Hi, we need a twin turbocharger assembly for the 3-litre straight-six diesel: two turbochargers and the exhaust manifold as one unit that bolts to the head. Van and pickup customers say the engine is flat below 1,500 rpm, and we can't give up power at 4,000 rpm to cure that. The engine people want up to 2 bar of boost above the outside air. Plan for 40,000 units a year at a works cost under 600 euros.

What it has to fit is fixed. The head has six 32 mm exhaust ports in a row, 91 mm apart, with two M8 studs at each (positions are on the head drawing). The exhaust pipe comes with a 116 mm V-band clamp with 20 degree flanks. Fresh air arrives in a 62 mm hose. Charge air leaves through a 58 mm bore hose line, and a mechanic must be able to take that off without loosening a screw clamp. Oil comes at 2 to 5 bar to an M10x1 connection and returns to the sump through a 22 mm hose. The engine also has 0.7 to 0.8 bar of vacuum on 5 mm hoses, if you want it for control. Keep the unit under 850 mm long and 25 kg, because one fitter with a hoist puts it on the engine.

Exhaust gas reaches 820 °C and up to 2 bar above the pressure in the exhaust pipe. If the control supply fails, for instance when a hose falls off, the unit must not overboost the engine. How you arrange the two turbochargers and control them is up to you.

# The design

**What the engine asks for**

From 1,500 to 4,000 rpm, air flow at equal boost grows 2.7 times. The low end needs a small wheel and the top end a large one. The load cases are:

- Air at 2 bar over outside, a pressure ratio of 3. I size ducts and housings for 2.2 bar.
- Gas at 820 °C, with 2 bar across any valve that holds it back.
- Control vacuum of 0.7 bar at the weakest, for holding force, and 0.8 bar at the strongest, for strength.
- No vacuum at all: gas must find its own way past the small turbine.

**Two sizes in series**

| Choice | Taken | Weighed against it |
|---|---|---|
| Arrangement | Small high-pressure (HP) and large low-pressure (LP) stage in series | Two equal turbochargers side by side: at 1,500 rpm each gets 37% of its rated flow. In series the whole flow crosses the small wheel, whose 923 mm² eye then sees 80% of the face flow that the large wheel's 1,970 mm² sees at rated power |
| Hot side | Manifold and two turbine housings, bolted | One casting: the control flap's seat would lie at the bottom of a closed neck. Split, it is cut in the open flange face |
| Control | Vacuum pulls valves shut, springs open them | Boost capsules with closing springs stay shut when a hose falls off. Electric drives add motors and electronics to the cost |
| Control spindle | 11.9 mm | 7.9 mm: 72 MPa of shear at red heat, over the limit worked out below |

At low speed exhaust passes the HP turbine, returns through the manifold and drives the LP turbine. Air passes the LP compressor first. As flow grows, a control flap lets gas go straight to the LP turbine and a bypass plate lets air past the HP compressor. At full power a wastegate relieves the LP turbine.

**A manifold that may grow**

The manifold is a log of 35 mm bore with 5.5 mm walls. The farthest stud is 268 mm from its middle. If the lugs run 400 °C hotter than the head, they move 268 × 12.5e-6 × 400 = 1.3 mm there. End holes are therefore 11 mm, which gives an M8 stud 1.5 mm each way; the middle ones are 9 mm. Whether the 0.16 mm left at the ends and the 0.07 mm at the tightest middle hole cover errors of place must be worked out.

Each turbine housing has four M8 bolts and a 0.5 mm beaded steel gasket. The LP housing's neck opens 96 × 50 mm, so one joint covers both the flap's seat and the return from the HP turbine. A 5 mm collar backs the LP turbine's outlet bore where its snout meets the V-band chamber; without it 1.4 mm of wall would be left, too thin for sand casting.

**Holding the control flap shut**

The seat is 36 mm across, 1,018 mm², about twice the HP scroll's 26 mm inlet. At 2 bar the gas pushes with 204 N.

- The large actuator's diaphragm works at a mean radius of 35.3 mm, or 3,915 mm². At 0.7 bar it pulls 274 N, less 92 N of spring.
- The 35 mm lever stands 25° off square when shut: 182 N × 31.7 mm = 5.8 Nm.
- On the flap's 24 mm arm that is 240 N, or 2.4 bar. A 42 mm seat would need 277 N and would blow open.

At 0.8 bar the torque is 7.0 Nm and the spindle sees 16T/πd³ = 21 MPa of shear. Stainless 304 keeps about 90 MPa of proof stress at 650 °C, or 52 MPa in shear. The flap's 292 N, 11.2 mm from the bush, adds 20 MPa of bending; together that is 42 MPa. In gas at 820 °C the spindle may run hotter than 650 °C, so its creep must be worked out, and it needs a hot test.

The wastegate has a 24 mm port. Its actuator nets 64 N on 34.6 mm, against a 22 mm arm: 101 N, or 2.2 bar. The bypass plate uses the same small actuator, with a shorter rod, which saves tools. Both exhaust flaps hang loosely in their arms so that they settle flat on their seats.

**Two cores built alike**

Turbine wheels are 44 and 64 mm, compressor wheels 50 and 74 mm. Each shaft runs in one bronze sleeve, fed and kept from turning by a hollow pin. The sleeve's ends are the thrust faces, with 0.08 mm of end play. Housings clear the wheels by 0.4 mm. Each core stands 0.2 mm proud, so that thick washers nip it. The LP rotor turns the other way, so its nut has a left-hand thread.

All wheels have eight tapered blades without twist. A die with four slides can draw them, which serves the cost aim and gives away some flow.

**Air joints**

Compressor housings and ducts have 4 mm walls, the junction mostly 5 mm, and the joints have O-rings. At 2.2 bar the widest duct, at the spigot, sees 0.22 × 34.8/4 = 1.9 MPa. The bypass bore is 56 mm. The charge hose is pushed off its 76 mm spigot with 0.2 × 4,536 = 907 N at 2 bar. A 2.5 mm spring wire through two slots in the hose's sleeve takes this at four crossings, with 46 MPa of shear, and pulls out for service. Its bending and the hose's crimp need a pull test.

**Materials and processes at 40,000 a year**

| Pieces | Material | Process and what it asks |
|---|---|---|
| Manifold, turbine housings | Silicon-molybdenum ductile iron | Sand cast with cores; even walls, stock on faces |
| Bearing housings | Grey iron | Sand cast, bored in line |
| Turbine wheels | Nickel alloy 713C | Investment cast in vacuum |
| Flaps, arms | Stainless 316 | Investment cast |
| Compressor wheels | Titanium Ti-6Al-4V | Investment cast in vacuum, bored |
| Compressor housings, ducts, junction | Aluminium A356 | Gravity die cast with sand cores |
| Backplates | Aluminium A380 | Die cast, turned |
| Shafts, flingers | 42CrMo4 | Turned, hardened, ground |
| Journal bearings | Phosphor bronze | Turned, reamed, grooves broached |
| Valve bushes | Sintered stainless | Pressed, ground |
| Actuator shells, pistons, brackets | Zinc plated DC01 | Drawn or stamped; generous radii |
| Levers, shields | Stainless 304 | Stamped or drawn |
| Hot gaskets | Stainless 301 | Stamped, bead formed |
| Diaphragms, charge hose | FKM rubber | Moulded |

Screws, O-rings, seal rings, banjo fittings, oil hoses, clamps and weld studs are bought.

**Order of assembly**

1. Weld turbine wheels to shafts, build the cores and balance them.
2. Rivet flaps to arms. Press the bushes into the LP turbine housing, then fit and weld arms, spindles and levers with the valves shut, the control flap against a gauge plate in the manifold's place.
3. Clamp the cores to their turbine housings. Fit the compressor housings over the backplates with their bolts slack. Screw the drain fork to the LP core.
4. Bolt the HP stage to the manifold, then the LP stage.
5. Fit the HP core's drain tube, heat shield, actuators and drain hoses, then interstage duct, junction and delivery pipe. The compressor housings turn on their spigots until these rigid ducts line up, and are then clamped.
6. Add coupling and oil lines, set the rods, test for leaks.

**Check against the brief**

| Target | Verdict |
|---|---|
| Under 850 mm | Met: about 730 mm |
| Under 25 kg | Met: 22 kg |
| Head, pipe, hose and oil connections | Met in part: 32 mm ports 91 mm apart, 116 mm V-band, 62 and 58 mm air hoses, M10x1, 22 mm return. Stud places are still to be checked on the head drawing |
| Oil at 2 to 5 bar | Not shown: flow through bearings and drains must be worked out at both ends |
| Charge hose off without a screw clamp | Met: spring wire |
| Hold 2 bar of exhaust | Open: 0.7 bar of vacuum balances 2.4 bar at the flap and 2.2 at the wastegate if gas acts on the seats' bores only; if it creeps under the flaps' rims and fades to nothing at their edges, about 2.0 and 1.8. That is no reserve and a miss, so both actuators must grow |
| No overboost without vacuum | To be tested: springs open both exhaust flaps, but the boost that is left with the wastegate wide open is not worked out. It must be, and the port enlarged if it passes 2 bar |
| 2 bar of boost | Open: the compressor wheels see up to 624 MPa and yield near 830 cold, but near 600 at 200 °C; housings and ducts are sized for 2.2 bar |
| 820 °C | Open: the turbine wheels see up to 427 MPa and yield near 600 at that heat, but creep; the hot castings need heat cycles, the control spindle a hot test, and the gaskets an alloy that keeps its spring hotter than 301 |
| Pull below 1,500 rpm, power at 4,000 | To be tested |
| 40,000 a year | Processes suit it; line capacity to be tested |
| 600 euros | Not costed, which quotes must mend before release; vacuum control, shared small actuators and plain blades serve it, titanium and nickel wheels don't |

*Boost.* Ideal work at ratio 3 is 110 kJ/kg. If that is 0.65 of tip speed squared, the LP wheel must run at 412 m/s. At low speed the HP wheel does most of the work, at most all of it, and then its rim runs as fast. As a flat bored disc of cast A356 either wheel would see 0.83 × 2,680 × 412² = 378 MPa, and that metal yields near 200. Both are therefore titanium Ti-6Al-4V, which sees 0.83 × 4,430 × 412² = 624 MPa and yields near 830 cold. In charge air near 200 °C it yields near 600, so the wheels need hubs shaped for less stress, then a hot spin test; they also cost more and gather speed more slowly.

*Heat.* Cast 316 yields near 100 MPa at 820 °C and would not hold the turbine wheels together at full speed, so they are nickel alloy 713C. The HP one has the faster rim, at up to 412 × 44/50 = 363 m/s. As a flat solid disc it sees 0.41 × 7,910 × 363² = 427 MPa, and 713C yields near 600 at 820 °C. It also creeps: near 300 MPa breaks it in about 1,000 hours. The hubs' heat and stress must be worked out and brought down, and the turbine wheels need a long hot spin test.

Ductile iron changes its structure, and grows, from about 730 °C plus 28 °C for each percent of silicon. The plain kind with 2.5% would do so at 800 °C, below the gas. The hot castings are silicon-molybdenum iron with 4%, for which this rule gives 842 °C. Only 22 °C above the gas, that must be measured on samples; heat cycles must show that they don't crack.

Other weak spots:

- End play reaches 0.10 mm with the bearing pin's 0.02 mm of play.
- Several castings may hold small shrinkage voids, the largest at a rear lug of the manifold; the moulds need feeders there.

**Wheels that could burst**

Until the compressor and turbine wheels have passed their hot spin tests, they hold up the release: a burst one can throw pieces through its housing.

design.py (build123d, millimetres) builds the pieces and their assembly, and ends with product, the parts list, where each made piece names the folder of its shop programs. Its other words: bodies: what moves as one, the first standing still; joins: how the copies of a body hold; joints: a tree, each at 0 in the pose drawn; stops: copies that meet at the end of a range; loops: pins that close a linkage; springs: their two ends; order: each copy with the way it comes from, and how far; show: about six seconds of the product at work; stands: false if it is held, hung or bolted down; mounted: what a wall, door or bench holds; slings: cloth or cord fast to two bodies; part_of: the larger machine; yearly: how many are made in a year; spec: the ratings, loads, sizes and flows of such a product. Part 1 of 3:

FILE: design.py
"""Two-stage turbocharger on the manifold of an in-line six diesel, lying on its head face."""
from dataclasses import dataclass
from math import acos, atan2, cos, degrees, hypot, radians, sin, tan

from build123d import *


X, Y, Z = Vector(1, 0, 0), Vector(0, 1, 0), Vector(0, 0, 1)
PITCHES = {3: 0.5, 4: 0.7, 5: 0.8, 6: 1, 8: 1.25, 10: 1}  # the oil ports are M10x1


def aim(turn, rise):
    return Vector(cos(radians(turn)) * cos(radians(rise)), sin(radians(turn)) * cos(radians(rise)), sin(radians(rise)))


def polar(r, angle):
    return r * cos(radians(angle)), r * sin(radians(angle))


def facing(origin, normal, across=X):
    """A plane whose x lies as near to `across` as it can."""
    normal = Vector(normal).normalized()
    return Plane(origin, x_dir=across - normal * across.dot(normal), z_dir=normal)


def moved(plane, *places):
    location = plane.location
    for place in places:
        location *= place
    return Plane(location)


FLIP = Rot(180, 0, 0)


@dataclass
class Drill:
    """A hole that goes down from the origin of its plane; with `thread` it is tapped so deep."""
    at: Plane
    d: float
    depth: float
    thread: float = 0
    reamed: bool = False


@dataclass
class Flange:
    """A joint between a lower and an upper piece; the plane lies on the lower one's face."""
    at: Plane
    rim: list  # circles (x, y, r) that the outline runs round, anticlockwise
    bolts: list
    d: float
    lower: float
    upper: float
    gap: float = 0
    seal: float = 0  # bore of the O-ring in the lower face
    from_below: bool = False

    def face(self, side):
        return self.at.offset(self.gap) if side > 0 else self.at

    def plate(self, side):
        return pad(self.face(side), self.rim, 0, self.upper if side > 0 else -self.lower)

    def holes(self, side):
        thick, tapped = self.upper if side > 0 else self.lower, (side > 0) == self.from_below
        spots = [moved(self.face(side), Pos(p), FLIP if side > 0 else Pos()) for p in self.bolts]
        return [Drill(p, self.d, thick, thick) if tapped else Drill(p, CLEARANCE[self.d], thick) for p in spots]

    def groove(self):
        return ring(self.at, self.seal / 2, self.seal / 2 + SEAL_GROOVE[0], -SEAL_GROOVE[1], 0)

    def seats(self, lift=0):
        back = moved(self.at.offset(-self.lower - lift), FLIP) if self.from_below else self.at.offset(self.gap + self.upper + lift)
        return [back * Pos(x, -y if self.from_below else y) for x, y in self.bolts]


@dataclass
class Wheel:
    rim: float
    eye: float
    width: float  # of the blades at the rim, from the back face
    length: float
    nose: float
    bend: float  # radius of the housing's shroud line
    curl: float  # of the blades at the eye; its sign is the hand
    blade: tuple  # thickness at root and rim

    def contour(self, gap=0):
        return self.eye + gap, self.width + gap, self.bend + TIP_GAP - gap


@dataclass
class Stage:
    """One turbocharger. Its plane lies on the turbine wheel's back, z runs to the compressor."""
    name: str
    at: Plane
    hand: int
    journal: float
    stem: float
    span: float
    turbine: Wheel
    compressor: Wheel
    throat: float  # radius of the turbine scroll at its inlet
    volute: tuple  # radius and size of the compressor scroll at its outlet
    plate_r: float
    oil_angle: float
    bolt_angle: float  # of the first turbine bolt, clear of the oil inlet
    lobes: tuple  # angles of the compressor bolts

    def __post_init__(self):
        self.cold = self.at.offset(self.span)
        self.spigot = self.turbine.rim + 9
        self.scroll_r, self.scroll_z = self.turbine.rim + 5 + self.throat, 2 - self.throat
        self.volute_z = self.compressor.width + 4 + self.volute[1]
        self.seal_r, self.sleeve_r, self.flinger_r = self.journal / 2 + 3, self.journal / 2 + 3.5, self.journal / 2 + 1
        self.pin_seat = self.journal / 2 + 1 + PIN_L
        self.shoulder, self.oil_z = self.span - FLINGER, self.span - 27
        self.hot_bolts = [moved(self.at, Pos(*polar(self.spigot + 5, self.bolt_angle + 90 * i), HOT_FACE)) for i in range(4)]
        self.cold_bolts = [moved(self.cold, Pos(*polar(self.plate_r + 5, a), -PLATE_BACK), FLIP) for a in self.lobes]
        self.plate_screws = [polar(20, a) for a in (45, 135, 225, 315)]
        self.oil_in = moved(Plane.XY, Rot(0, 0, self.oil_angle), Pos(OIL_R, 0, self.oil_z), Rot(0, 90, 0))
        self.drain = Flange(Plane((-26, 0, self.oil_z - 1.5), x_dir=Y, z_dir=-X), DRAIN_RIM, [(-14, 0), (14, 0)], 5, 12, 4, 0.8)


@dataclass
class Can:
    """A vacuum actuator. z runs along the rod, out of the front face."""
    rim: float
    front: float  # depth of the front shell
    rear: float
    piston_r: float
    travel: float  # until the piston's skirt meets the floor
    stud_r: float
    spring: tuple  # outside diameter, wire, active coils, preload travel

    def __post_init__(self):
        self.wall_r, self.seam = self.rim - 9, -self.front - DIAPHRAGM + SQUEEZE
        self.floor = self.seam - self.rear + SHELL
        self.crown = -SHELL - GUIDE_T - 3 - 1.6 - DIAPHRAGM  # the piston's face, behind guide, nut, washer and diaphragm
        self.fitted = self.crown - SHELL - self.floor
        self.studs = [(-self.stud_r, 0), (self.stud_r, 0)]


@dataclass
class Linkage:
    """Lever, swivel and rod. The plane lies under the lever, z along the spindle, x along the rod."""
    name: str
    at: Plane
    side: int
    arm: float
    swing: float
    reach: float  # from the spindle to the actuator's face
    can: Can
    rod: float
    spindle: float
    bias: float = 0  # of the lever from square to the rod, at half its swing

    def __post_init__(self):
        self.angle = self.side * (90 - self.swing / 2 + self.bias)
        x, y = polar(self.arm, self.angle)
        self.lever = moved(self.at, Rot(0, 0, self.angle))
        self.swivel = moved(self.at, Pos(x, y, LEVER_T + 0.1))
        self.face = facing(self.at.from_local_coords((-self.reach, y, LEVER_T + 0.1 + SWIVEL / 2)), self.at.x_dir, self.at.y_dir)
        self.to_swivel = self.reach + x
        self.bush = self.spindle + 2 * BUSH_WALL
        self.boss_r, self.hub_r = self.bush / 2 + 4.5, self.spindle / 2 + 3


@dataclass
class Panel:
    """A flat of a sheet piece. folds: (a, b, angle, panel); that panel lies left of a to b, its x starts at a."""
    rim: Face
    holes: list = ()  # (x, y, d), or a slot (x, y, d, length)
    folds: list = ()
    beads: list = ()  # openings, given as holes are, whose edge is sloped up


CLEARANCE = {4: 4.5, 5: 5.5, 6: 6.6, 8: 9}
IRON, ALLOY, TIP_GAP = 5, 4, 0.4  # walls of the castings and gap round the wheels
SEAL_CORD, SEAL_GROOVE = 2.5, (3.4, 1.9)  # O-rings in the air joints
# Where several runs of a casting meet at one place, they have no fillet

# Manifold
PITCH, PORT_D, LOG_Z, LOG_R, PAD_T, LUG_T = 91, 32, 33, 23, 11, 16
PORTS = [-244 + PITCH * i for i in range(6)]
FRONT_LUG, LUG_R = (0, -32), 10  # for M8 studs with flange nuts
REAR_LUGS = [(-41, 26), (-10, 35), (-41, 35), (-41, 35), (-41, 35), (-30, 35)]  # an 18 mm socket passes the log
STUD_PLAY = (3, 2, 1, 1, 2, 3)  # the log grows from its middle when hot
DECK = 106  # height of the flap's seat, of the return and of the small rotor
RISER_X, SEAT_X, RETURN_X, SEAT_D, RETURN_R = -11, 53, 98, 36, 17.5
LP_JOINT_Y, HP_JOINT_Y, HOT_GASKET = 22, 88, 0.5
BEAD_W, BEAD_H, BEAD_RUN = 2, 0.3, 2  # land, height and slope of the gaskets' half bead, before the bolts press it flat

# Cores
HOT_FACE, HOT_SEAT, SHROUD_T, THRUST_Z, END_PLAY, BOSS = 17, 11, 0.8, 16, 0.08, 3  # the bronze sleeve takes up to 0.03 of the end play when hot
NIP, CLAMP_T = 0.2, 3  # each core stands proud of its housings, under thick washers
LEAD, LEAD_L = 0.7, 1.2  # 30 degree cones that lead the seals into their bores
OIL_R, PIN_D, PIN_L, PIN_HEAD = 42, 6, 20, (8, 6.5)
PADS, OIL_WAY, OIL_SLOT, RAMP = 4, (1, 0.15), (1, 0.3), (4.5, 0.03)  # of the bearings: width and depth; the oil ways meter the flow
HOT_CAVITY = [(0, 12), (13, 12), (17, 16), (17, 18), (0, 18)]  # catches the oil at the turbine end
GUTTER = [(-14.5, y, 3.5) for y in (-4.5, 4.5)]  # 7 x 16, under the bearing
FLINGER, PLATE_BACK, DISC, RECESS_R, BODY_R = 14, 9, 1.5, 15, 23
HOT_RING_Z, COLD_RING_Z, RING_T = 7, -4.5, 1.2
BLADES, HOT_BLADE, COLD_BLADE = 8, (1.9, 1.2), (1.6, 1)  # eight without twist, so that a die with four slides draws
DRAIN_RIM = [(14, 0, 5.5), (0, 0, 10), (-14, 0, 5.5), (0, 0, 10)]
HP = Stage("HP", Plane((145, 137, DECK), x_dir=Y, z_dir=X), 1, 8, 5, 58, Wheel(22, 17.5, 7, 20, 6, 3, 3.5, HOT_BLADE),
           Wheel(25, 18, 5, 18, 5.5, 6, 3.5, COLD_BLADE), 13, (39.5, 16.5), 52, -90, 45, (45, 135, 225, 315))
LP = Stage("LP", Plane((76, -131, 160), x_dir=Y, z_dir=X), -1, 10, 6, 70, Wheel(32, 27, 10, 28, 8, 4, -5, HOT_BLADE),
           Wheel(37, 26, 6.5, 26, 7, 10, -4.5, COLD_BLADE), 17, (57, 24), 79, 55, 35, (36, 108, 180, 252, 324))
STAGES = (HP, LP)
FEED_X, _, FEED_Z = HP.at.from_local_coords((0, -HP.scroll_r, HP.scroll_z))

# Exhaust joints; their planes count x and z of the product
LP_JOINT = Flange(Plane.XZ.offset(-LP_JOINT_Y), [(112, 67, 9.5), (98, DECK, 33), (100, 146, 10), (36, 146, 10), (52, DECK, 33), (42, 67, 9.5)],
                  [(112, 67), (100, 146), (36, 146), (42, 67)], 8, 11, 10, HOT_GASKET)  # a ring spanner passes the control flap's boss
HP_JOINT = Flange(Plane.XZ.offset(-HP_JOINT_Y - HOT_GASKET), [(146, 38, 10), (FEED_X, FEED_Z, 22), (104, 139, 10), (70, 124, 10), (86, 66, 10)],
                  [(146, 38), (104, 139), (70, 124), (86, 66)], 8, 10, 11, HOT_GASKET, from_below=True)
NECK_END, NECK_R, NECK_L = (75, DECK), 25, 46  # the neck's oval covers seat and return
V_BAND, V_BAND_R, CHAMBER_R, CHAMBER_DEPTH = Plane((8, -148, 146), x_dir=Y, z_dir=X), 58, 45, 32  # for a 116 mm V-band clamp with 20 degree flanks
V_LIP, V_FLANK, V_ROOT, V_LAND, V_RECESS = 4, 20, 51, 3, (48, 2)  # the recess takes the pipe's pilot and gasket
GATE_SEAT, GATE_D, GATE_DEPTH, GATE_ARM = moved(LP.at, Pos(*polar(49, 230), -38), FLIP), 24, 20, 22  # wastegate

# Air joints
LP_OUTLET = Flange(facing((229, -124, 224), aim(80, 0), aim(-10, -28)), [(39, 0, 8), (0, 0, 33), (-39, 0, 8), (0, 0, 33)], [(39, 0), (-39, 0)], 6, 18, 7, seal=50)
HP_INLET = Flange(facing((296, 50, DECK), -Y), [(36, 0, 8), (0, 0, 29), (-36, 0, 8), (0, 0, 29)], [(36, 0), (-36, 0)], 6, 8, 12, seal=46, from_below=True)
BYPASS_WAY, SPIGOT_WAY, BRANCH_WAY = aim(28, 18), aim(-45, 53), aim(109, 33)
BYPASS_BOLTS = [polar(41, a) for a in (35, 135, 280)]
BYPASS = Flange(facing((280, -194, 120), BYPASS_WAY, aim(-62, 0)), [c for p in BYPASS_BOLTS for c in ((*p, 8), (0, 0, 36))], BYPASS_BOLTS, 6, 7, 14, seal=60, from_below=True)
JUNCTION_KNEE = BYPASS.at.origin + BYPASS_WAY * 66
BRANCH_FOOT = JUNCTION_KNEE + SPIGOT_WAY * 18
PIPE_EARS = [(37, 0, 8), (0, 0, 30), (-37, 0, 8), (0, 0, 30)]
BRANCH = Flange(facing(BRANCH_FOOT + BRANCH_WAY * 44, BRANCH_WAY), PIPE_EARS, [(37, 0), (-37, 0)], 6, 13, 7, seal=46)
PIPE_KNEE, PIPE_START = BRANCH.at.origin + BRANCH_WAY * 112, Vector(229, 33, 165)
HP_OUTLET = Flange(facing(PIPE_START, PIPE_KNEE - PIPE_START, aim(45, 10)), PIPE_EARS, BRANCH.bolts, 6, 11, 7, seal=46)
PIPE_R, BYPASS_D, INLET_R = 21, 56, 31
INLET_KNEE, INLET_WAY, INLET_BEND = LP.cold.offset(75).origin, aim(31, -41), 34  # an elbow leads the air hose out under the delivery pipe
INLET = facing(INLET_KNEE + INLET_WAY * 54, INLET_WAY)
SPIGOT, SPIGOT_R, SPIGOT_L = facing(JUNCTION_KNEE + SPIGOT_WAY * 72, SPIGOT_WAY), 38, 36
COLLAR_R, COLLAR_L, WIRE_D, WIRE_Z, WIRE_X, SLOT_X, SLOT_W, SLOT_ANGLE = 42.3, 10, 2.5, 5.5, 40, 38, 2.8, 135  # quick coupling with a spring wire
DATA_PLATE, DATA_SIZE, RIVET_AT = Plane((291, 86, 139)), (26, 31, 0.5), (6, 0)

# Linkages
SPINDLE_D, BUSH_WALL, BUSH_L, PLAY, LEVER_T, SWIVEL, ROD_D, SHELL, DIAPHRAGM, GUIDE_T = 8, 3, 24, 0.2, 3, 11, 6, 1, 1, 2
CONTROL_D = 12  # the control spindle holds the large actuator's 7 Nm at red heat
LONG_BUSH_L = 30  # holds the wastegate's lever clear of the V-band clamp
SQUEEZE = 0.3  # of the diaphragm in the crimp
LARGE, SMALL = Can(50, 22, 40, 31, 32, 24, (44, 2.5, 3.5, 28)), Can(35, 17, 31, 19, 22, 14, (27, 1.6, 4.5, 24))  # piston, diaphragm and spring
GUIDE_R, HOT_PLAY = 4.5, 0.1  # the hot spindles have room to grow in their bushes
FLAP_ARM, FLAP_OFF, LEAN = 24, 17, 22
EYE_Z, EYE_R, STEM_D, RIVET_D, FLAP_PLAY, FLAP_WASHER = (4, 9), 8, 8, 6.3, 0.4, 1.6  # each flap hangs loosely in the eye of its arm
FLAP_HUB = moved(Plane((SEAT_X, LP_JOINT_Y - FLAP_OFF, DECK)), Rot(0, -LEAN, 0), Pos(FLAP_ARM, 0, 0))
GATE_HUB = moved(facing(GATE_SEAT.origin - X * 8, aim(-90, -38), -X), Pos(0, -GATE_ARM, 0))
VALVE_HUB = facing(BYPASS.at.origin + BYPASS_WAY * 28, BYPASS.at.x_dir, -BYPASS_WAY)
HUB_TOP, VALVE_TOP = 11, BYPASS_D / 2 + 0.3
CONTROL = Linkage("Control", moved(FLAP_HUB, Pos(0, 0, HUB_TOP + 2 * BUSH_L + 2 * PLAY), Rot(0, 0, -29)), -1, 35, 50, 172, LARGE, 226, CONTROL_D)
GATE = Linkage("Wastegate", moved(GATE_HUB, Pos(0, 0, HUB_TOP + LONG_BUSH_L + 2 * PLAY), Rot(0, 0, -17)), 1, 40, 30, 162, SMALL, 192, SPINDLE_D, 15)  # its actuator, on the cool compressor housing
VALVE = Linkage("Bypass", moved(VALVE_HUB, Pos(0, 0, VALVE_TOP + BUSH_L + 2 * PLAY), Rot(0, 0, -34)), 1, 20, 60, 56, SMALL, 98, SPINDLE_D)
LINKAGES = (CONTROL, GATE, VALVE)

# Brackets and shields
BRACKET_T, SHIELD_T, CLIP_T, PLATE_H, SMALL_H, SMALL_T = 2.5, 0.8, 1.5, 22, 9, 2
CONTROL_WAY = CONTROL.face.z_dir
CONTROL_FACE = facing(CONTROL.face.origin, CONTROL_WAY, Z.cross(CONTROL_WAY))
PLATE_TILT = degrees(acos(CONTROL_WAY.Z))
CONTROL_FOOT = moved(CONTROL_FACE, Pos(0, -PLATE_H, SHIELD_T + 2 * BRACKET_T), Rot(-PLATE_TILT, 0, 0), Pos(0, 0, -2 * BRACKET_T))
FOOT_BOLTS, SMALL_BOLTS = [(-88, -33), (-54, -16)], [(-12, -14), (12, -14)]
SHIELD_R, SHIELD_X, SHIELD_ARC, SHIELD_END = 78, (-40, 9), 36.5, 24
SHIELD_AT = moved(LP.at, Rot(0, 0, 128.5))

# Oil
BLOCK, BLOCK_AT = (30, 42, 28), Vector(230, 100, 168)
BLOCK_SCREW, OIL_CROSS = (33, 21), Vector(13, 10, 8)
EYE_T, WASHER_T, FEED_D, FEED_BEND, DRAIN_D, DRAIN_BEND = 10, 1, 6, 14, 16, 32
FORK_AT, FORK_L, FORK_WAY = 60, 88, aim(115, 56)


def outline(points):
    """A face through (x, y) points; a third number rounds that corner."""
    with BuildSketch() as sketch:
        Polygon(*[p[:2] for p in points], align=None)
        for x, y, r in (p for p in points if len(p) > 2):
            fillet(sketch.vertices().sort_by_distance((x, y))[0], r)
    return sketch.face()


def belt(circles):
    """The face inside a belt that runs anticlockwise round circles (x, y, r)."""
    ways = [degrees(atan2(b[1] - a[1], b[0] - a[0]) - acos((a[2] - b[2]) / hypot(b[0] - a[0], b[1] - a[1]))) for a, b in zip(circles, circles[1:] + circles[:1])]
    on = lambda circle, angle: Vector(circle[:2]) + polar(circle[2], angle)
    with BuildSketch() as sketch:
        with BuildLine():
            for i, circle in enumerate(circles):
                start, end = ways[i - 1], ways[i]
                ThreePointArc(on(circle, start), on(circle, start + (end - start) % 360 / 2), on(circle, end))
                Line(on(circle, end), on(circles[(i + 1) % len(circles)], end))
        make_face()
    return sketch.face()


def slab(plane, face, z0, z1):
    with BuildPart() as body:
        extrude(plane.offset(z0) * face, z1 - z0, dir=plane.z_dir)
    return body.part


def pad(plane, circles, z0, z1):
    return slab(plane, belt(circles), z0, z1)


def turned(profile, plane=Plane.XY, arc=360):
    """A profile of (r, z) turned about the plane's z."""
    with BuildPart() as body:
        revolve(Plane.XZ * outline(profile), Axis.Z, arc)
    return plane * body.part


def ring(plane, inner, outer, z0, z1):
    return turned([(inner, z0), (outer, z0), (outer, z1), (inner, z1)], plane)


def peg(plane, r, z0, z1):
    return Solid.make_cylinder(r, z1 - z0, plane.offset(z0))


def route(points, bend):
    with BuildLine() as path:
        FilletPolyline(*points, radius=bend) if len(points) > 2 else Line(*points)
    return path.wire()


def duct(points, r, bend=0, bore=0):
    """A round run through the points, with bends of one radius."""
    start, after = Vector(points[0]), Vector(points[1])
    section = facing(start, after - start, aim(200, -30)) * Face(Wire.make_circle(r), [Wire.make_circle(bore)] if bore else [])
    with BuildPart() as body:
        for edge in route(points, bend).order_edges():
            if edge.geom_type == GeomType.LINE:
                extrude(section, edge.length)
                section = section.translate(section.normal_at() * edge.length)
            else:
                axis, angle = Axis(edge.arc_center, (edge % 0).cross(edge % 0.5)), degrees(edge.length / bend)
                revolve(section, axis, angle)
                section = section.rotate(axis, angle)
    return body.part


def scroll(plane, start, way, big, small, wall=0):
    """A snail of round section (radius, z, size) that narrows over 315 degrees."""
    with BuildPart() as body:
        for i in range(15):
            r, z, size = (a + (b - a) * i / 14 for a, b in zip(big, small))
            with BuildSketch(moved(plane, Rot(0, 0, start + way * (315 + 2.4 * wall) * i / 14), Pos(r, 0, z), Rot(90, 0, 0), Rot(0, 0, 100))):
                Circle(size + wall)
        loft()
    return body.part


def blend(body, shape, r=4):
    """Adds a run or boss to a casting, with a fillet where they meet."""
    add(shape)
    fillet(body.edges(Select.NEW), r)


def drilled(h):
    if not h.thread:
        return peg(h.at, h.d / 2, -h.depth, 0.5)
    if h.thread == h.depth:
        return peg(h.at, h.d / 2, -h.depth, 0)
    core = (h.d - PITCHES[h.d]) / 2
    return turned([(0, 0), (h.d / 2, 0), (h.d / 2, -h.thread), (core, -h.thread), (core, -h.depth), (0, -h.depth - core * tan(radians(20)))], h.at)


def machined(skin, *cuts, holes=(), home=Plane.XY):
    """A casting less its passages, seats and holes, with its origin on the plane `home`."""
    with BuildPart() as piece:
        add(home.location.inverse() * skin)
        for cut in cuts:
            add(home.location.inverse() * cut, mode=Mode.SUBTRACT)
        if holes:
            add([home.location.inverse() * drilled(h) for h in holes], mode=Mode.SUBTRACT)
    return piece.part


def fold_plane(a, b, angle, t):
    """Where a folded panel lies; the inside radius is one thickness."""
    edge = Plane((*a, 0), x_dir=Vector(b) - Vector(a), z_dir=Z)
    return edge, moved(edge, Pos(0, 0, 2 * t), Rot(angle, 0, 0), Pos(0, 0, -2 * t))


def folded(panel, t):
    with BuildPart() as sheet:
        with BuildSketch():
            add(panel.rim)
            for x, y, d, *slot in panel.holes:
                with Locations((x, y)):
                    SlotCenterToCenter(slot[0], d, mode=Mode.SUBTRACT) if slot else Circle(d / 2, mode=Mode.SUBTRACT)
        extrude(amount=t, dir=Z)
        for a, b, angle, child in panel.folds:
            edge, flat = fold_plane(a, b, angle, t)
            length = (Vector(b) - Vector(a)).length
            section = moved(edge, Rot(90, 0, 0)) * outline([(0, 0), (length, 0), (length, t), (0, t)])
            revolve(section, Axis(edge.offset(2 * t).origin, edge.x_dir), angle)
            add(flat * folded(child, t))
    return sheet.part


def pressed(line, t):
    """The section of a drawn sheet whose one face follows the line (r, z, radius); the other lies t to its left."""
    with BuildSketch() as section:
        with BuildLine() as face:
            FilletPolyline(*[p[:2] for p in line], radius=[p[2] for p in line[1:-1]])
        edges = face.wire().order_edges()
        beside = lambda edge, u: edge @ u + Z.cross(edge % u) * t
        with BuildLine():
            for edge in edges:
                ThreePointArc(*[beside(edge, u) for u in (0, 0.5, 1)]) if edge.geom_type == GeomType.CIRCLE else Line(beside(edge, 0), beside(edge, 1))
            Line(edges[0] @ 0, beside(edges[0], 0))
            Line(edges[-1] @ 1, beside(edges[-1], 1))
        make_face()
    return Plane.XZ * section.face()


def drawn(line, t, holes=(), arc=360):
    with BuildPart() as shell:
        revolve(pressed(line, t), Axis.Z, arc)
        for x, y, d in holes:
            with Locations((x, y)):
                Cylinder(d / 2, 200, mode=Mode.SUBTRACT)
    return shell.part

# ---------------------------------------------------------------- exhaust side
LOG = [(PORTS[0], 0, 4), (PORTS[0], 0, LOG_Z), (PORTS[-1], 0, LOG_Z), (PORTS[-1], 0, 4)]
RISER = [(RISER_X, 0, LOG_Z), (RISER_X, 0, DECK), (RISER_X, 66, DECK), (SEAT_X, 66, DECK), (SEAT_X, LP_JOINT_Y + 8, DECK)]
FEED = [(FEED_X, 0, LOG_Z), (FEED_X, 34, LOG_Z), (FEED_X, 64, FEED_Z), (FEED_X, HP_JOINT_Y, FEED_Z)]
PORT_PADS = [[(*FRONT_LUG, LUG_R + 1), (8, 0, 27), (x, y, LUG_R + 1), *[(0, 0, 26)] * (x > -20)] for x, y in REAR_LUGS]
FOOT_SEATS = [moved(CONTROL_FOOT, Pos(p)) for p in FOOT_BOLTS]
SPARE_LUG = Plane((64, 52, 150))

STUD_HOLES = [Drill(moved(Plane.XY, Pos(x + dx, dy), FLIP), 8 + play, LUG_T) for x, rear, play in zip(PORTS, REAR_LUGS, STUD_PLAY) for dx, dy in (FRONT_LUG, rear)]
BOSS_HOLES = [*[Drill(p, 8, 19, 15) for p in FOOT_SEATS], Drill(SPARE_LUG, 6, 13, 10)]


def manifold_skin():
    with BuildPart() as body:
        add(duct(LOG, LOG_R, 26))
        blend(body, duct([(PORTS[0] - 2, 7, LOG_Z + 6), (PORTS[0] + 12, 7, LOG_Z + 20), (PORTS[1] + 40, 7, LOG_Z + 20)], 5, 30), 2.5)  # rib
        for x, rim, rear in zip(PORTS, PORT_PADS, REAR_LUGS):
            at = Plane((x, 0, 0))
            add(pad(at, rim, 0, PAD_T) + pad(at, [(*FRONT_LUG, LUG_R), (0, -12, 15)], 1, LUG_T) + peg(moved(at, Pos(rear)), LUG_R, 1, LUG_T))
        add([peg(Plane((x, 0, 0)), PORT_D / 2 + IRON, 1, LOG_Z) for x in PORTS[1:-1]])
        add(duct(RISER, 25, 30))
        blend(body, turned([(0, 14), (12, 14), (25, LOG_Z), (0, LOG_Z)], Plane((RISER_X, 0, 0))))
        add(duct(FEED, HP.throat + IRON, 20))
        add(duct([(RETURN_X, LP_JOINT_Y, DECK), (RETURN_X, HP_JOINT_Y, DECK)], RETURN_R + IRON))
        add(LP_JOINT.plate(-1))
        blend(body, HP_JOINT.plate(1), 2.5)
        for seat in FOOT_SEATS:
            add(duct([seat.origin, seat.origin - Z * 28, (seat.origin.X, seat.origin.Y / 4 + 3, LOG_Z + 6)], 8.5, 14))
        add(peg(SPARE_LUG, 8, -26, 0))
    return body.part


def manifold_core():
    with BuildPart() as core:
        add(duct([(PORTS[0], 0, 6), *LOG[1:-1], (PORTS[-1], 0, 6)], LOG_R - 5.5, 26))
        add([peg(Plane((x, 0, 0)), PORT_D / 2, -14, LOG_Z if x in PORTS[1:-1] else 7) for x in PORTS])
        add(duct(RISER, 19.5, 30))
        add(duct([(SEAT_X, LP_JOINT_Y + 10, DECK), (SEAT_X, LP_JOINT_Y - 14, DECK)], SEAT_D / 2))
        add(duct([*FEED[:-1], (FEED_X, HP_JOINT_Y + 14, FEED_Z)], HP.throat, 20))
        add(duct([(RETURN_X, LP_JOINT_Y - 14, DECK), (RETURN_X, HP_JOINT_Y + 14, DECK)], RETURN_R))
    return core.part


def make_manifold():
    return machined(manifold_skin(), manifold_core(), holes=[*STUD_HOLES, *BOSS_HOLES, *LP_JOINT.holes(-1), *HP_JOINT.holes(1)])


def flat_like(joint, *openings, beads=()):
    return Panel(belt(joint.rim), [*[(*p, CLEARANCE[joint.d]) for p in joint.bolts], *openings], beads=beads)


LP_GASKET = flat_like(LP_JOINT, beads=[(*NECK_END, 2 * NECK_R, NECK_L)])
HP_GASKET = flat_like(HP_JOINT, beads=[(RETURN_X, DECK, 2 * RETURN_R), (FEED_X, FEED_Z, 2 * HP.throat)])


def over_openings(panel, *levels):
    """A solid on each beaded opening; levels are (z, how far it reaches beyond the edge)."""
    with BuildPart() as forms:
        for x, y, d, *slot in panel.beads:
            for z, grow in levels:
                with BuildSketch(Plane((x, y, z))):
                    SlotCenterToCenter(slot[0], d + 2 * grow) if slot else Circle(d / 2 + grow)
            loft(ruled=True)
    return forms.part


def bead_forms(panel, z):
    return over_openings(panel, (z, BEAD_W + BEAD_RUN), (z + BEAD_H, BEAD_W))


def beaded(panel, t):
    with BuildPart() as gasket:
        add(folded(panel, t))
        add(bead_forms(panel, t))
        add(bead_forms(panel, 0), mode=Mode.SUBTRACT)
        add(over_openings(panel, (0, 0), (2, 0)), mode=Mode.SUBTRACT)
    return gasket.part


def make_lp_gasket():
    return beaded(LP_GASKET, HOT_GASKET)


def make_hp_gasket():
    return beaded(HP_GASKET, HOT_GASKET)


def turbine_scroll(s, wall):
    return scroll(s.at, -90, s.hand, (s.scroll_r, s.scroll_z, s.throat), (s.turbine.rim + 10, -3, 4.5), wall)


def turbine_body(s):
    t, snout = s.turbine, s.turbine.eye + 8
    with BuildPart() as body:
        add(turned([(0, HOT_FACE), (s.spigot + 4.5, HOT_FACE), (s.spigot + 4.5, 5.5), (t.rim + 15.5, 4.5), (t.rim + 15.5, -t.width - 4),
                    (snout, -t.width - 7), (snout, -t.length - 8), (0, -t.length - 8)], s.at))
        add(turbine_scroll(s, IRON))
        add([peg(seat, 8, -HOT_FACE, 0) for seat in s.hot_bolts])
    return body.part


def turbine_passages(s):
    with BuildPart() as core:
        add(turbine_scroll(s, 0))
        add(peg(s.at, s.turbine.rim + 10.5, 1.1 - s.turbine.width, 0.5))  # nozzle
    return core.part


def turbine_bore(s, stock=0):
    """The seat for the core and the shroud line round the wheel, as (r, z)."""
    t = s.turbine
    eye, width, _ = t.contour(TIP_GAP - stock)
    return [(0, HOT_FACE + 1), (s.spigot - stock, HOT_FACE + 1), (s.spigot - stock, HOT_SEAT + stock), (t.rim + 2 - stock, HOT_SEAT + stock),
            (t.rim + 2 - stock, -width), (eye, -width, t.bend), (eye, -t.length - 3.5), (0, -t.length - 3.5)]


def clamp_holes(seats):
    return [Drill(p, 6, 12.5, 10.5) for p in seats]


HP_NOSE = HP.at.origin - X * (HP.turbine.length + 2)
HP_EXIT = [HP_NOSE, (RETURN_X, HP_NOSE.Y, DECK), (RETURN_X, HP_JOINT_Y + HOT_GASKET, DECK)]
HP_ENTRY = [(FEED_X, HP_NOSE.Y, FEED_Z), (FEED_X, HP_JOINT_Y + HOT_GASKET, FEED_Z)]


def hp_turbine_skin():
    with BuildPart() as body:
        add(turbine_body(HP))
        add(duct(HP_EXIT, RETURN_R + IRON, 24))
        add(duct(HP_ENTRY, HP.throat + IRON))
        add(HP_JOINT.plate(-1))
    return body.part


def hp_turbine_core():
    with BuildPart() as core:
        add(turbine_passages(HP))
        add(duct([*HP_EXIT[:2], Vector(HP_EXIT[2]) - Y * 14], RETURN_R - 0.5, 24))
        add(duct([HP_ENTRY[0], Vector(HP_ENTRY[1]) - Y * 14], HP.throat))
    return core.part


def make_hp_turbine_housing():
    return machined(hp_turbine_skin(), hp_turbine_core(), turned(turbine_bore(HP), HP.at), holes=[*clamp_holes(HP.hot_bolts), *HP_JOINT.holes(-1)], home=HP.at)


def small_foot(link):
    return moved(link.face, Pos(0, -SMALL_H, 2 * SMALL_T), Rot(-90, 0, 0), Pos(0, 0, -2 * SMALL_T))


LP_MOUTH = LP.at.from_local_coords((0, -LP.scroll_r, LP.scroll_z))
SHIELD_SEATS = [moved(SHIELD_AT, Rot(0, 0, way * SHIELD_ARC), Pos(SHIELD_R, way * SHIELD_END / 2, -25), Rot(0, 90, 0)) for way in (-1, 1)]
FLAP_BOSS, GATE_BOSS = CONTROL.at.offset(-2), GATE.at.offset(-2)
LP_TURBINE_HOLES = [Drill(FLAP_BOSS, CONTROL.bush, 49, reamed=True), Drill(GATE_BOSS, GATE.bush, LONG_BUSH_L + 1, reamed=True), Drill(GATE_SEAT, GATE_D, GATE_DEPTH),
                    *[Drill(p, 6, 10, 7.5) for p in SHIELD_SEATS]]
V_FOOT = V_LIP + (V_BAND_R - V_ROOT) * tan(radians(V_FLANK))
V_GROOVE = [(V_BAND_R, V_LIP), (V_BAND_R + 6, V_LIP), (V_BAND_R + 6, V_FOOT + V_LAND), (V_ROOT, V_FOOT + V_LAND), (V_ROOT, V_FOOT)]


def neck(wall, start):
    at = lambda y, x: Plane.XZ.offset(-y) * Pos(x, DECK)
    with BuildPart() as body:
        for y, x, length, r in ((start, NECK_END[0], NECK_L, NECK_R), (-18, NECK_END[0], NECK_L, NECK_R), (-68 - wall, LP_MOUTH.X, 5, LP.throat + 2)):
            with BuildSketch(at(y, x)):
                SlotCenterToCenter(length, 2 * (r + wall))
        loft(ruled=True)
        add(duct([LP_MOUTH, (LP_MOUTH.X, -62, DECK)], LP.throat + wall))
    return body.part


def lp_turbine_skin():
    with BuildPart() as body:
        add(turbine_body(LP))
        add(peg(LP.at, LP.turbine.eye - 1 + IRON, -LP.turbine.length - 9 - IRON, -LP.turbine.length))  # collar that backs the bore where the snout meets the V-band chamber
        add(neck(IRON, LP_JOINT_Y - 2))
        add(LP_JOINT.plate(1))
        add(turned([(0, 0), (V_BAND_R, 0), (V_BAND_R, V_LIP + 1.5), (CHAMBER_R + IRON, V_FOOT + 2), (CHAMBER_R + IRON, CHAMBER_DEPTH + IRON, 8), (0, CHAMBER_DEPTH + IRON)], V_BAND))
        add(peg(FLAP_BOSS, CONTROL.boss_r, -46, 0))
        add(peg(GATE_BOSS, GATE.boss_r, 3 - LONG_BUSH_L, 0))
        add(pad(GATE_SEAT, [(0, 0, GATE_D / 2 + IRON), (34, 0, 6)], -GATE_DEPTH - 2, -3))  # wall of the wastegate's port; its tail fills the gap between scroll and snout
        for seat in SHIELD_SEATS:
            add(turned([(0, 0), (6.5, 0), (10.5, -40), (0, -40)], seat))
        add(turned([(0, 66), (8, 66), (6.5, 102, 4), (0, 102)], moved(LP.at, Rot(0, 0, 192), Pos(0, 0, -6), Rot(0, 90, 0))))  # post for the engine's stay
        add(pad(moved(LP.at, Rot(0, 0, 62)), [(48, 0, 12), (68, 0, 8)], -14, -1))  # lug behind the shield
    return body.part


def lp_turbine_core():
    with BuildPart() as core:
        add(turned([(0, -14), (CHAMBER_R, -14), (CHAMBER_R, CHAMBER_DEPTH, 3), (0, CHAMBER_DEPTH)], V_BAND))
        add(peg(GATE_SEAT, GATE_D / 2 + 4, -3, 0), mode=Mode.SUBTRACT)
        add(peg(LP.at, LP.turbine.eye - 1, -LP.turbine.length - 9, -5))
        add(turbine_passages(LP))
        add(neck(0, LP_JOINT_Y + 14))
    return core.part


def make_lp_turbine_housing():
    return machined(lp_turbine_skin(), lp_turbine_core(), turned(turbine_bore(LP), LP.at), turned(V_GROOVE, V_BAND), peg(V_BAND, V_RECESS[0], -1, V_RECESS[1]),
                    holes=[*clamp_holes(LP.hot_bolts), *LP_JOINT.holes(1), *LP_TURBINE_HOLES], home=LP.at)


SHIELD_LINE = [(SHIELD_R - 10, SHIELD_X[1]), (SHIELD_R, SHIELD_X[1] - 6, 7), (SHIELD_R, SHIELD_X[0] + 6, 7), (SHIELD_R - 10, SHIELD_X[0])]


def heat_shield_form(section, end=SHIELD_END):
    first, last = (Rot(0, 0, a) * section for a in (-SHIELD_ARC, SHIELD_ARC))
    with BuildPart() as form:
        revolve(first, Axis.Z, 2 * SHIELD_ARC)
        extrude(first, end, dir=aim(-SHIELD_ARC - 90, 0))
        extrude(last, end, dir=aim(SHIELD_ARC + 90, 0))
    return form.part


def make_heat_shield():
    trimmed = heat_shield_form(pressed(SHIELD_LINE, SHIELD_T)) & peg(Plane.XY, 2 * SHIELD_R, *SHIELD_X)
    return machined(SHIELD_AT * trimmed, holes=[Drill(p.offset(2), 6.6, 4) for p in SHIELD_SEATS], home=SHIELD_AT)


# ---------------------------------------------------------------- the two cores, all
def wheel_outline(w, stock=0):
    return [(0, 0), (w.rim + stock, 0), (w.rim + stock, w.width + stock), (*w.contour(stock)[:2], w.contour()[2]), (w.eye + stock, w.length + 1), (0, w.length + 1)]


def blade_line(w):
    """A blade seen from its tip: upright, then curled through 50 degrees."""
    knee = w.length - abs(w.curl) / tan(radians(25))
    with BuildLine() as line:
        Line((0, 0), (0, knee))
        TangentArc((0, knee), (w.curl, w.length), tangent=(0, 1))
    return line.wire()


def bladed(w, hub, stock=0):
    with BuildPart() as blade:
        for r, t in zip((w.nose / 2, w.rim + 1), w.blade):
            with BuildSketch(Plane.YZ.offset(r)):
                trace(blade_line(w), t)
        loft(ruled=True)
    with BuildPart() as wheel:
        with PolarLocations(0, BLADES):
            add(blade.part)
        add(Rot(0, 0, 20) * turned(wheel_outline(w, stock)), mode=Mode.INTERSECT)
        add(Rot(0, 0, 20) * turned(hub))
    return wheel.part


def make_turbine_wheel(s, stock=0):
    w, boss = s.turbine, s.seal_r - 0.15
    return bladed(w, [(0, -BOSS - stock), (boss, -BOSS - stock), (boss, 0), (w.rim - 3, 0), (w.rim - 3, DISC), (w.nose + 1, DISC + 1, w.rim / 2.5),
                      (w.nose, w.length + 1), (0, w.length + 1)], stock)


def compressor_hub(w, stock=0):
    return [(0, -stock), (w.rim + stock, -stock), (w.rim + stock, DISC), (w.nose + 1, DISC + 1, w.length / 1.6), (w.nose, w.length + 1 + stock), (0, w.length + 1 + stock)]


def make_compressor_wheel(s):
    w = s.compressor
    return machined(bladed(w, compressor_hub(w)), peg(Plane.XY, s.stem / 2, -1, w.length + 2))


def shaft_profile(s):
    head, journal, stem = s.seal_r - 0.15, s.journal / 2 - 0.02, s.stem / 2
    waist, end = (THRUST_Z + 7, s.shoulder - 7), s.span + s.compressor.length + 8
    return [(0, BOSS), (head, BOSS), *ring_groove(head, HOT_RING_Z), (head, THRUST_Z), (journal, THRUST_Z),
            (journal, waist[0]), (journal - 0.3, waist[0]), (journal - 0.3, waist[1]), (journal, waist[1]), (journal, s.shoulder),
            (stem + 0.006, s.shoulder), (stem + 0.006, end - 10), (stem, end - 10), (stem, end), (0, end)]


def ring_groove(r, z, width=RING_T + 0.1, depth=1):
    return [(r, z - width / 2), (r - depth, z - width / 2), (r - depth, z + width / 2), (r, z + width / 2)]


def make_shaft(s):
    return turned(shaft_profile(s))


def thrust_faces(s):
    """The two ends of the bearing, each with the way that the rotor turns as seen on it."""
    return (Plane.XY.offset(s.shoulder - END_PLAY / 2), s.hand), (moved(Plane.XY.offset(THRUST_Z + END_PLAY / 2), FLIP), -s.hand)


def make_journal_bearing(s):
    """One pinned sleeve. Grooves in its bore lead oil to both ends, where slots feed ramped thrust pads."""
    with BuildPart() as bearing:
        add(ring(Plane.XY, s.journal / 2, s.sleeve_r - 0.03, THRUST_Z + END_PLAY / 2, s.shoulder - END_PLAY / 2))
        with BuildSketch():
            with PolarLocations(s.journal / 2, PADS):
                Rectangle(2 * OIL_WAY[1], OIL_WAY[0])
        extrude(amount=s.span, mode=Mode.SUBTRACT)
        for face, way in thrust_faces(s):
            half, deep = way * OIL_SLOT[0] / 2, OIL_SLOT[1]
            slot = outline([(-half, 1), (-half, -deep), (half, -deep), (half, -RAMP[1]), (way * RAMP[0], 0), (way * RAMP[0], 1)])
            add([slab(moved(face, Rot(0, 0, 360 / PADS * i), Plane.YZ.location), slot, 2, s.sleeve_r + 1) for i in range(PADS)], mode=Mode.SUBTRACT)
        add(drilled(pin_hole(s)), mode=Mode.SUBTRACT)
    return bearing.part


def pin_hole(s):
    return Drill(s.oil_in.offset(s.sleeve_r - OIL_R), PIN_D, s.sleeve_r - 2, reamed=True)


PIN = [(1.5, -PIN_L), (PIN_D / 2 - 0.01, -PIN_L), (PIN_D / 2 - 0.01, -12), (PIN_D / 2 + 0.008, -11.5), (PIN_D / 2 + 0.008, 0), (PIN_HEAD[0] / 2, 0), (PIN_HEAD[0] / 2, PIN_HEAD[1]), (1.5, PIN_HEAD[1])]


def make_bearing_pin():
    """Hollow for the oil, and pressed in up to its head, which the banjo bolt traps; the bearing floats on its tip."""
    return turned(PIN)


def flinger_profile(s):
    bore, disc = s.stem / 2 + 0.015, s.sleeve_r + 0.5
    return [(bore, -FLINGER), (disc, -FLINGER), (disc, 3 - FLINGER), (s.flinger_r, 3 - FLINGER), *ring_groove(s.flinger_r, COLD_RING_Z), (s.flinger_r, 0), (bore, 0)]


def make_flinger(s):
    return turned(flinger_profile(s))


def shroud_line(s):
    return [(s.seal_r + 0.5, 0.8), (s.turbine.rim - 4.5, 0.8, 3), (s.turbine.rim, HOT_SEAT, 2.5), (s.spigot - 0.3, HOT_SEAT)]


def make_shroud(s):
    return drawn(shroud_line(s), SHROUD_T)


def bearing_housing_profile(s, stock=0):
    rim, seat, top = s.turbine.rim, HOT_SEAT + SHROUD_T - stock, s.span - PLATE_BACK
    return [(0, 2.5 - stock), (rim - 6.5 + stock, 2.5 - stock), (rim - 3 + stock, seat), (s.spigot - 0.03 + stock, seat), (s.spigot - 0.03 + stock, HOT_FACE + NIP + stock),
            (BODY_R, HOT_FACE + NIP + stock), (BODY_R, top - 7), (26, top - 7), (26, top + stock), (0, top + stock)]


def bearing_housing_skin(s, stock=0):
    with BuildPart() as body:
        add(turned(bearing_housing_profile(s, stock)))
        add(peg(s.oil_in, 9, -30, 0))
        add(pad(s.drain.at, s.drain.rim, -16, 0))
    return body.part


def bearing_housing_core(s):
    with BuildPart() as core:  # the oil's way from both ends to the drain
        add(turned(HOT_CAVITY))
        add(pad(Plane.XY, GUTTER, THRUST_Z, s.span - 15.5))
        add(peg(s.drain.at, 6, -13, 14))
    return core.part


def bearing_bore(s):
    floor, top = s.span - 18, s.span - PLATE_BACK
    return [(0, 0), (s.seal_r + LEAD, 0), (s.seal_r + LEAD, 2.5), (s.seal_r, 2.5 + LEAD_L), (s.seal_r, 15), (s.sleeve_r, 15), (s.sleeve_r, floor),
            (RECESS_R, floor), (RECESS_R, top - LEAD_L), (RECESS_R + LEAD, top), (0, top)]


def bearing_housing_holes(s):
    top = Plane.XY.offset(s.span - PLATE_BACK)
    return [Drill(s.oil_in, 10, 14, 11), Drill(s.oil_in, PIN_HEAD[0] + 0.5, OIL_R - s.pin_seat), Drill(s.oil_in, PIN_D, OIL_R - 4, reamed=True),
            *[Drill(moved(s.drain.at, Pos(p)), 5, 11.5, 9) for p in s.drain.bolts],
            *[Drill(moved(top, Pos(p)), 4, 10, 7.5) for p in s.plate_screws]]


def make_bearing_housing(s):
    return machined(bearing_housing_skin(s), bearing_housing_core(s), turned(bearing_bore(s)), holes=bearing_housing_holes(s))


def backplate_profile(s):
    bore, rim, wheel, spigot = s.flinger_r + 0.15, s.plate_r - 0.04, s.compressor.rim + 0.5, RECESS_R - 0.03
    return [(bore + LEAD, -7), (10, -7, 1), (10.6, -14.5), (spigot, -14.5), *ring_groove(spigot, -11.8, 2, 1.15), (spigot, -PLATE_BACK), (26, -PLATE_BACK), (27.5, -4, 2), (rim - 7, -3, 2),
            (rim - 6, -PLATE_BACK - NIP), (rim, -PLATE_BACK - NIP), *ring_groove(rim, -4, 2, 1.15), (rim, DISC), (wheel + 0.3, DISC), (wheel, -0.5, 0.6), (bore, -0.5), (bore, LEAD_L - 7)]


def make_backplate(s):
    with BuildPart() as plate:
        add(turned(backplate_profile(s)))
        with Locations(*[(*p, -0.5) for p in s.plate_screws]):
            CounterSinkHole(2.25, 4.7, 20, 90)
    return plate.part


# ---------------------------------------------------------------- air side
def compressor_scroll(s, wall):
    tail = s.volute[1] / 3
    return scroll(s.cold, 90 * s.hand, -s.hand, (s.volute[0], s.volute_z, s.volute[1]), (s.plate_r - 4.5 - tail, s.compressor.width + 4 + tail, tail), wall)


def compressor_body(s):
    w = s.compressor
    with BuildPart() as body:
        add(turned([(0, -PLATE_BACK), (s.plate_r + 5, -PLATE_BACK), (s.plate_r + 5, w.width + 11.5, 3), (w.eye + 8, w.width + 11.5),
                    (w.eye + 6, w.length + 14), (0, w.length + 14)], s.cold))
        add(compressor_scroll(s, ALLOY))
        add([turned([(0, 0), (7.5, 0), (7, -25, 2), (0, -25)], seat) for seat in s.cold_bolts])
    return body.part


def compressor_passages(s):
    with BuildPart() as core:
        add(compressor_scroll(s, 0))
        slot = [(s.plate_r - r, z) for r, z in ((16, DISC + 1), (4, DISC + 1), (4, s.compressor.width + 7.5), (16, s.compressor.width + 7.5))]
        add(turned(slot, moved(s.cold, Rot(0, 0, 138 if s.hand > 0 else -88)), 310))  # from the diffuser into the scroll, up to the tongue
    return core.part


def compressor_bore(s, stock=0):
    w = s.compressor
    eye, width, _ = w.contour(TIP_GAP - stock)
    return [(0, -PLATE_BACK - 1), (s.plate_r - stock, -PLATE_BACK - 1), (s.plate_r - stock, DISC - stock), (s.plate_r - 3 - stock, DISC - stock),
            (s.plate_r - 3 - stock, width), (eye, width, w.bend), (eye, w.length + 8), (0, w.length + 8)]

def seat_lead(s):
    return turned([(0, -LEAD_L), (s.plate_r + 2 * LEAD, -LEAD_L), (s.plate_r - LEAD, 2 * LEAD_L), (0, 2 * LEAD_L)], s.cold.offset(-PLATE_BACK))


def volute_mouth(s):
    return s.cold.from_local_coords((0, s.hand * s.volute[0], s.volute_z))

LP_FORK = BYPASS.at.origin - BYPASS_WAY * 34
LP_TRUNK = [volute_mouth(LP), volute_mouth(LP) - Y * 22, LP_FORK, BYPASS.at.origin]
LP_ARCH = [LP_FORK + (LP_TRUNK[1] - LP_FORK) * 0.42, LP_OUTLET.at.origin - LP_OUTLET.at.z_dir * 72, LP_OUTLET.at.origin]
LP_INLET = [LP.cold.offset(50).origin, INLET_KNEE, INLET.origin]
GATE_FOOT = [moved(small_foot(GATE), Pos(p)) for p in SMALL_BOLTS]
GATE_FOOT_HOLES = [Drill(p, 6, 12, 12) for p in GATE_FOOT]
STAY_PAD = moved(LP.cold, Rot(0, 0, 138), Pos(95, 0, 6), Rot(0, 90, 0))
STAY_BOSS = moved(LP.cold, Rot(0, 0, 132), Pos(97, 0, 33), Rot(0, 90, 0))
STAY_HOLES = [Drill(STAY_PAD, 8, 13, 10), Drill(STAY_BOSS, 8, 13, 10)]


def run_on(points, by=14):
    """The same run, carried on through the flange at its end."""
    return [*points[:-1], points[-1] + (points[-1] - points[-2]).normalized() * by]


def lp_compressor_skin():
    lobe = small_foot(GATE).to_local_coords(LP.cold.from_local_coords((*polar(LP.plate_r, 238), 4)))
    with BuildPart() as body:
        add(compressor_body(LP))
        add(duct([LP.cold.offset(30).origin, *LP_INLET[1:]], INLET_R, INLET_BEND))  # for a 62 mm air hose
        add(turned([(0, -9), (INLET_R - 1, -9), (INLET_R + 2, -5, 2), (INLET_R - 1, -1), (0, -1)], INLET))  # hose bead
        add(pad(small_foot(GATE), [(*SMALL_BOLTS[1], 7.5), (*SMALL_BOLTS[0], 7.5), (lobe.X, lobe.Y, 10)], -12, 0))  # ear for the wastegate's actuator
        add(duct(LP_TRUNK, LP.volute[1] + ALLOY, 30))
        blend(body, duct(LP_ARCH, 26.5, 50))
        blend(body, turned([(0, -22), (26, -22), (33, -6), (0, -6)], BYPASS.at), 2.5)
        add(BYPASS.plate(-1))
        add(LP_OUTLET.plate(-1))
        blend(body, slab(STAY_PAD, outline([(x * 11, y * 11, 4) for x, y in ((-1, -1), (1, -1), (1, 1), (-1, 1))]), -17, 0), 2.5)
        blend(body, turned([(0, 0), (9, 0), (12, -26), (0, -26)], STAY_BOSS))
        add(pad(moved(LP.cold, Rot(0, 0, 196)), [(80, 0, 9), (118, 0, 6)], 0, 13))  # arm for the vacuum lines
        blend(body, peg(facing(LP_FORK + (12, 6, 2), aim(-78, 0)), 7.5, 20, 35), 2.5)
    return body.part


def lp_compressor_core():
    with BuildPart() as core:
        add(compressor_passages(LP))
        add(duct(run_on(LP_TRUNK), LP.volute[1], 30))
        add(duct(run_on(LP_ARCH), 22.5, 50))
        add(turned([(0, 20), (LP.compressor.eye - 1, 20), (LP.compressor.eye - 1, 36), (INLET_R - ALLOY, 50), (0, 50)], LP.cold))
        add(duct(run_on(LP_INLET), INLET_R - ALLOY, INLET_BEND))
    return core.part


def make_lp_compressor_housing():
    return machined(lp_compressor_skin(), lp_compressor_core(), turned(compressor_bore(LP), LP.cold), seat_lead(LP), BYPASS.groove(), LP_OUTLET.groove(),
                    holes=[*clamp_holes(LP.cold_bolts), *BYPASS.holes(-1), *LP_OUTLET.holes(-1), *STAY_HOLES, *GATE_FOOT_HOLES], home=LP.cold)


HP_EYE = HP.cold.origin + X * (HP.compressor.length + 12)
HP_ELBOW = [HP_EYE + X * 16, Vector(HP_INLET.at.origin.X, HP_EYE.Y, DECK), HP_INLET.at.origin]
HP_TRUNK = [volute_mouth(HP), volute_mouth(HP) - Y * 26, PIPE_START - HP_OUTLET.at.z_dir * 26, PIPE_START]
BLOCK_SEAT = facing(BLOCK_AT + (0, *BLOCK_SCREW), X, Y)
HP_COMPRESSOR_HOLES = [Drill(BLOCK_SEAT, 6, 16, 13), Drill(moved(DATA_PLATE, Pos(RIVET_AT)), 3, 6.5, 4.8)]


def hp_compressor_skin():
    back = HP.cold.origin.X - PLATE_BACK - BLOCK_AT.X
    with BuildPart() as body:
        add(compressor_body(HP))
        add(turned([(0, -2), (HP.compressor.eye + 4.5, -2), (PIPE_R + ALLOY, 16), (0, 16)], facing(HP_EYE, X, Y)))
        add(duct(HP_ELBOW, PIPE_R + ALLOY, 44))
        add(duct(HP_TRUNK, HP.volute[1] + ALLOY, 26))
        add(HP_INLET.plate(-1))
        add(HP_OUTLET.plate(-1))
        add(pad(BLOCK_SEAT, [(0, 0, 9), (4, -44, 15)], back + 1, back + 17))
        add(peg(BLOCK_SEAT, 8, back + 2, 0))
        add(slab(DATA_PLATE, outline([(x * 14, y * 17, 3) for x, y in ((-1, -1), (1, -1), (1, 1), (-1, 1))]), -16, 0))
    return body.part


def hp_compressor_core():
    with BuildPart() as core:
        add(compressor_passages(HP))
        add(turned([(0, -14), (HP.compressor.eye - 1, -14), (HP.compressor.eye - 1, 0), (PIPE_R, 16), (0, 16)], facing(HP_EYE, X, Y)))
        add(duct(run_on(HP_ELBOW), PIPE_R, 44))
        add(duct(run_on(HP_TRUNK), HP.volute[1], 26))
    return core.part


def make_hp_compressor_housing():
    return machined(hp_compressor_skin(), hp_compressor_core(), turned(compressor_bore(HP), HP.cold), seat_lead(HP), HP_INLET.groove(), HP_OUTLET.groove(),
                    holes=[*clamp_holes(HP.cold_bolts), *HP_INLET.holes(-1), *HP_OUTLET.holes(-1), *HP_COMPRESSOR_HOLES], home=HP.cold)


INTERSTAGE = [LP_OUTLET.at.origin, LP_OUTLET.at.origin + LP_OUTLET.at.z_dir * 52, Vector(245, -37, 112), HP_INLET.at.origin - Y * 34, HP_INLET.at.origin]
DELIVERY = [BRANCH.at.origin, PIPE_KNEE, PIPE_START]
INTERSTAGE_AT, DELIVERY_AT = facing(INTERSTAGE[0], LP_OUTLET.at.z_dir, Z), facing(DELIVERY[0], BRANCH_WAY, PIPE_START - PIPE_KNEE)


def through(points, r, bend):
    return duct(run_on(run_on(points)[::-1]), r, bend)


def interstage_skin():
    with BuildPart() as body:
        add(duct(INTERSTAGE, 22 + ALLOY, 34))
        blend(body, LP_OUTLET.plate(1))
        blend(body, HP_INLET.plate(1), 2.5)
        blend(body, peg(facing(INTERSTAGE[1] + (0, -17, -2), aim(0, 64)), 5, 0, 29), 2.5)  # pip for a sensor
    return body.part


def make_interstage_duct():
    return machined(interstage_skin(), through(INTERSTAGE, 22, 34), holes=[*LP_OUTLET.holes(1), *HP_INLET.holes(1)], home=INTERSTAGE_AT)


def delivery_skin():
    first, last = (Vector(way).cross(DELIVERY_AT.y_dir) * (PIPE_R + ALLOY - 0.9) for way in (BRANCH_WAY, -HP_OUTLET.at.z_dir))  # outward of the bend
    seam = [DELIVERY[0] + first + BRANCH_WAY, PIPE_KNEE + (first + last) / (1 + first.normalized().dot(last.normalized())), PIPE_START + last + HP_OUTLET.at.z_dir]
    with BuildPart() as body:
        add(duct(DELIVERY, PIPE_R + ALLOY, 140))
        blend(body, BRANCH.plate(1), 2.5)
        blend(body, HP_OUTLET.plate(1))
        blend(body, peg(moved(BRANCH.at, Pos(0, 0, 36), Rot(0, 90, 0)), 5, 0, 29), 2.5)  # pip
        add(duct(seam, 1.5, 140 + first.length))  # parting seam
    return body.part


def make_delivery_pipe():
    return machined(delivery_skin(), through(DELIVERY, PIPE_R, 140), holes=[*BRANCH.holes(1), *HP_OUTLET.holes(1)], home=DELIVERY_AT)


JUNCTION = [BYPASS.at.origin, JUNCTION_KNEE, JUNCTION_KNEE + SPIGOT_WAY * 36]
BYPASS_BLIND = Drill(BYPASS.holes(1)[2].at, 6, 15, 12)
VALVE_BOSS = VALVE.at.offset(-2)
VALVE_FOOT = [moved(small_foot(VALVE), Pos(p)) for p in SMALL_BOLTS]
JUNCTION_HOLES = [Drill(VALVE_BOSS, VALVE.bush, 28, reamed=True), Drill(VALVE_HUB.offset(-20), SPINDLE_D + 0.1, 18, reamed=True), *[Drill(p, 6, 10, 10) for p in VALVE_FOOT]]


RAMP_END = COLLAR_L + (COLLAR_R - SPIGOT_R) / tan(radians(30))  # the ramp spreads the wire as the coupling goes on
WIRE_ROOT = WIRE_X - WIRE_D / 2
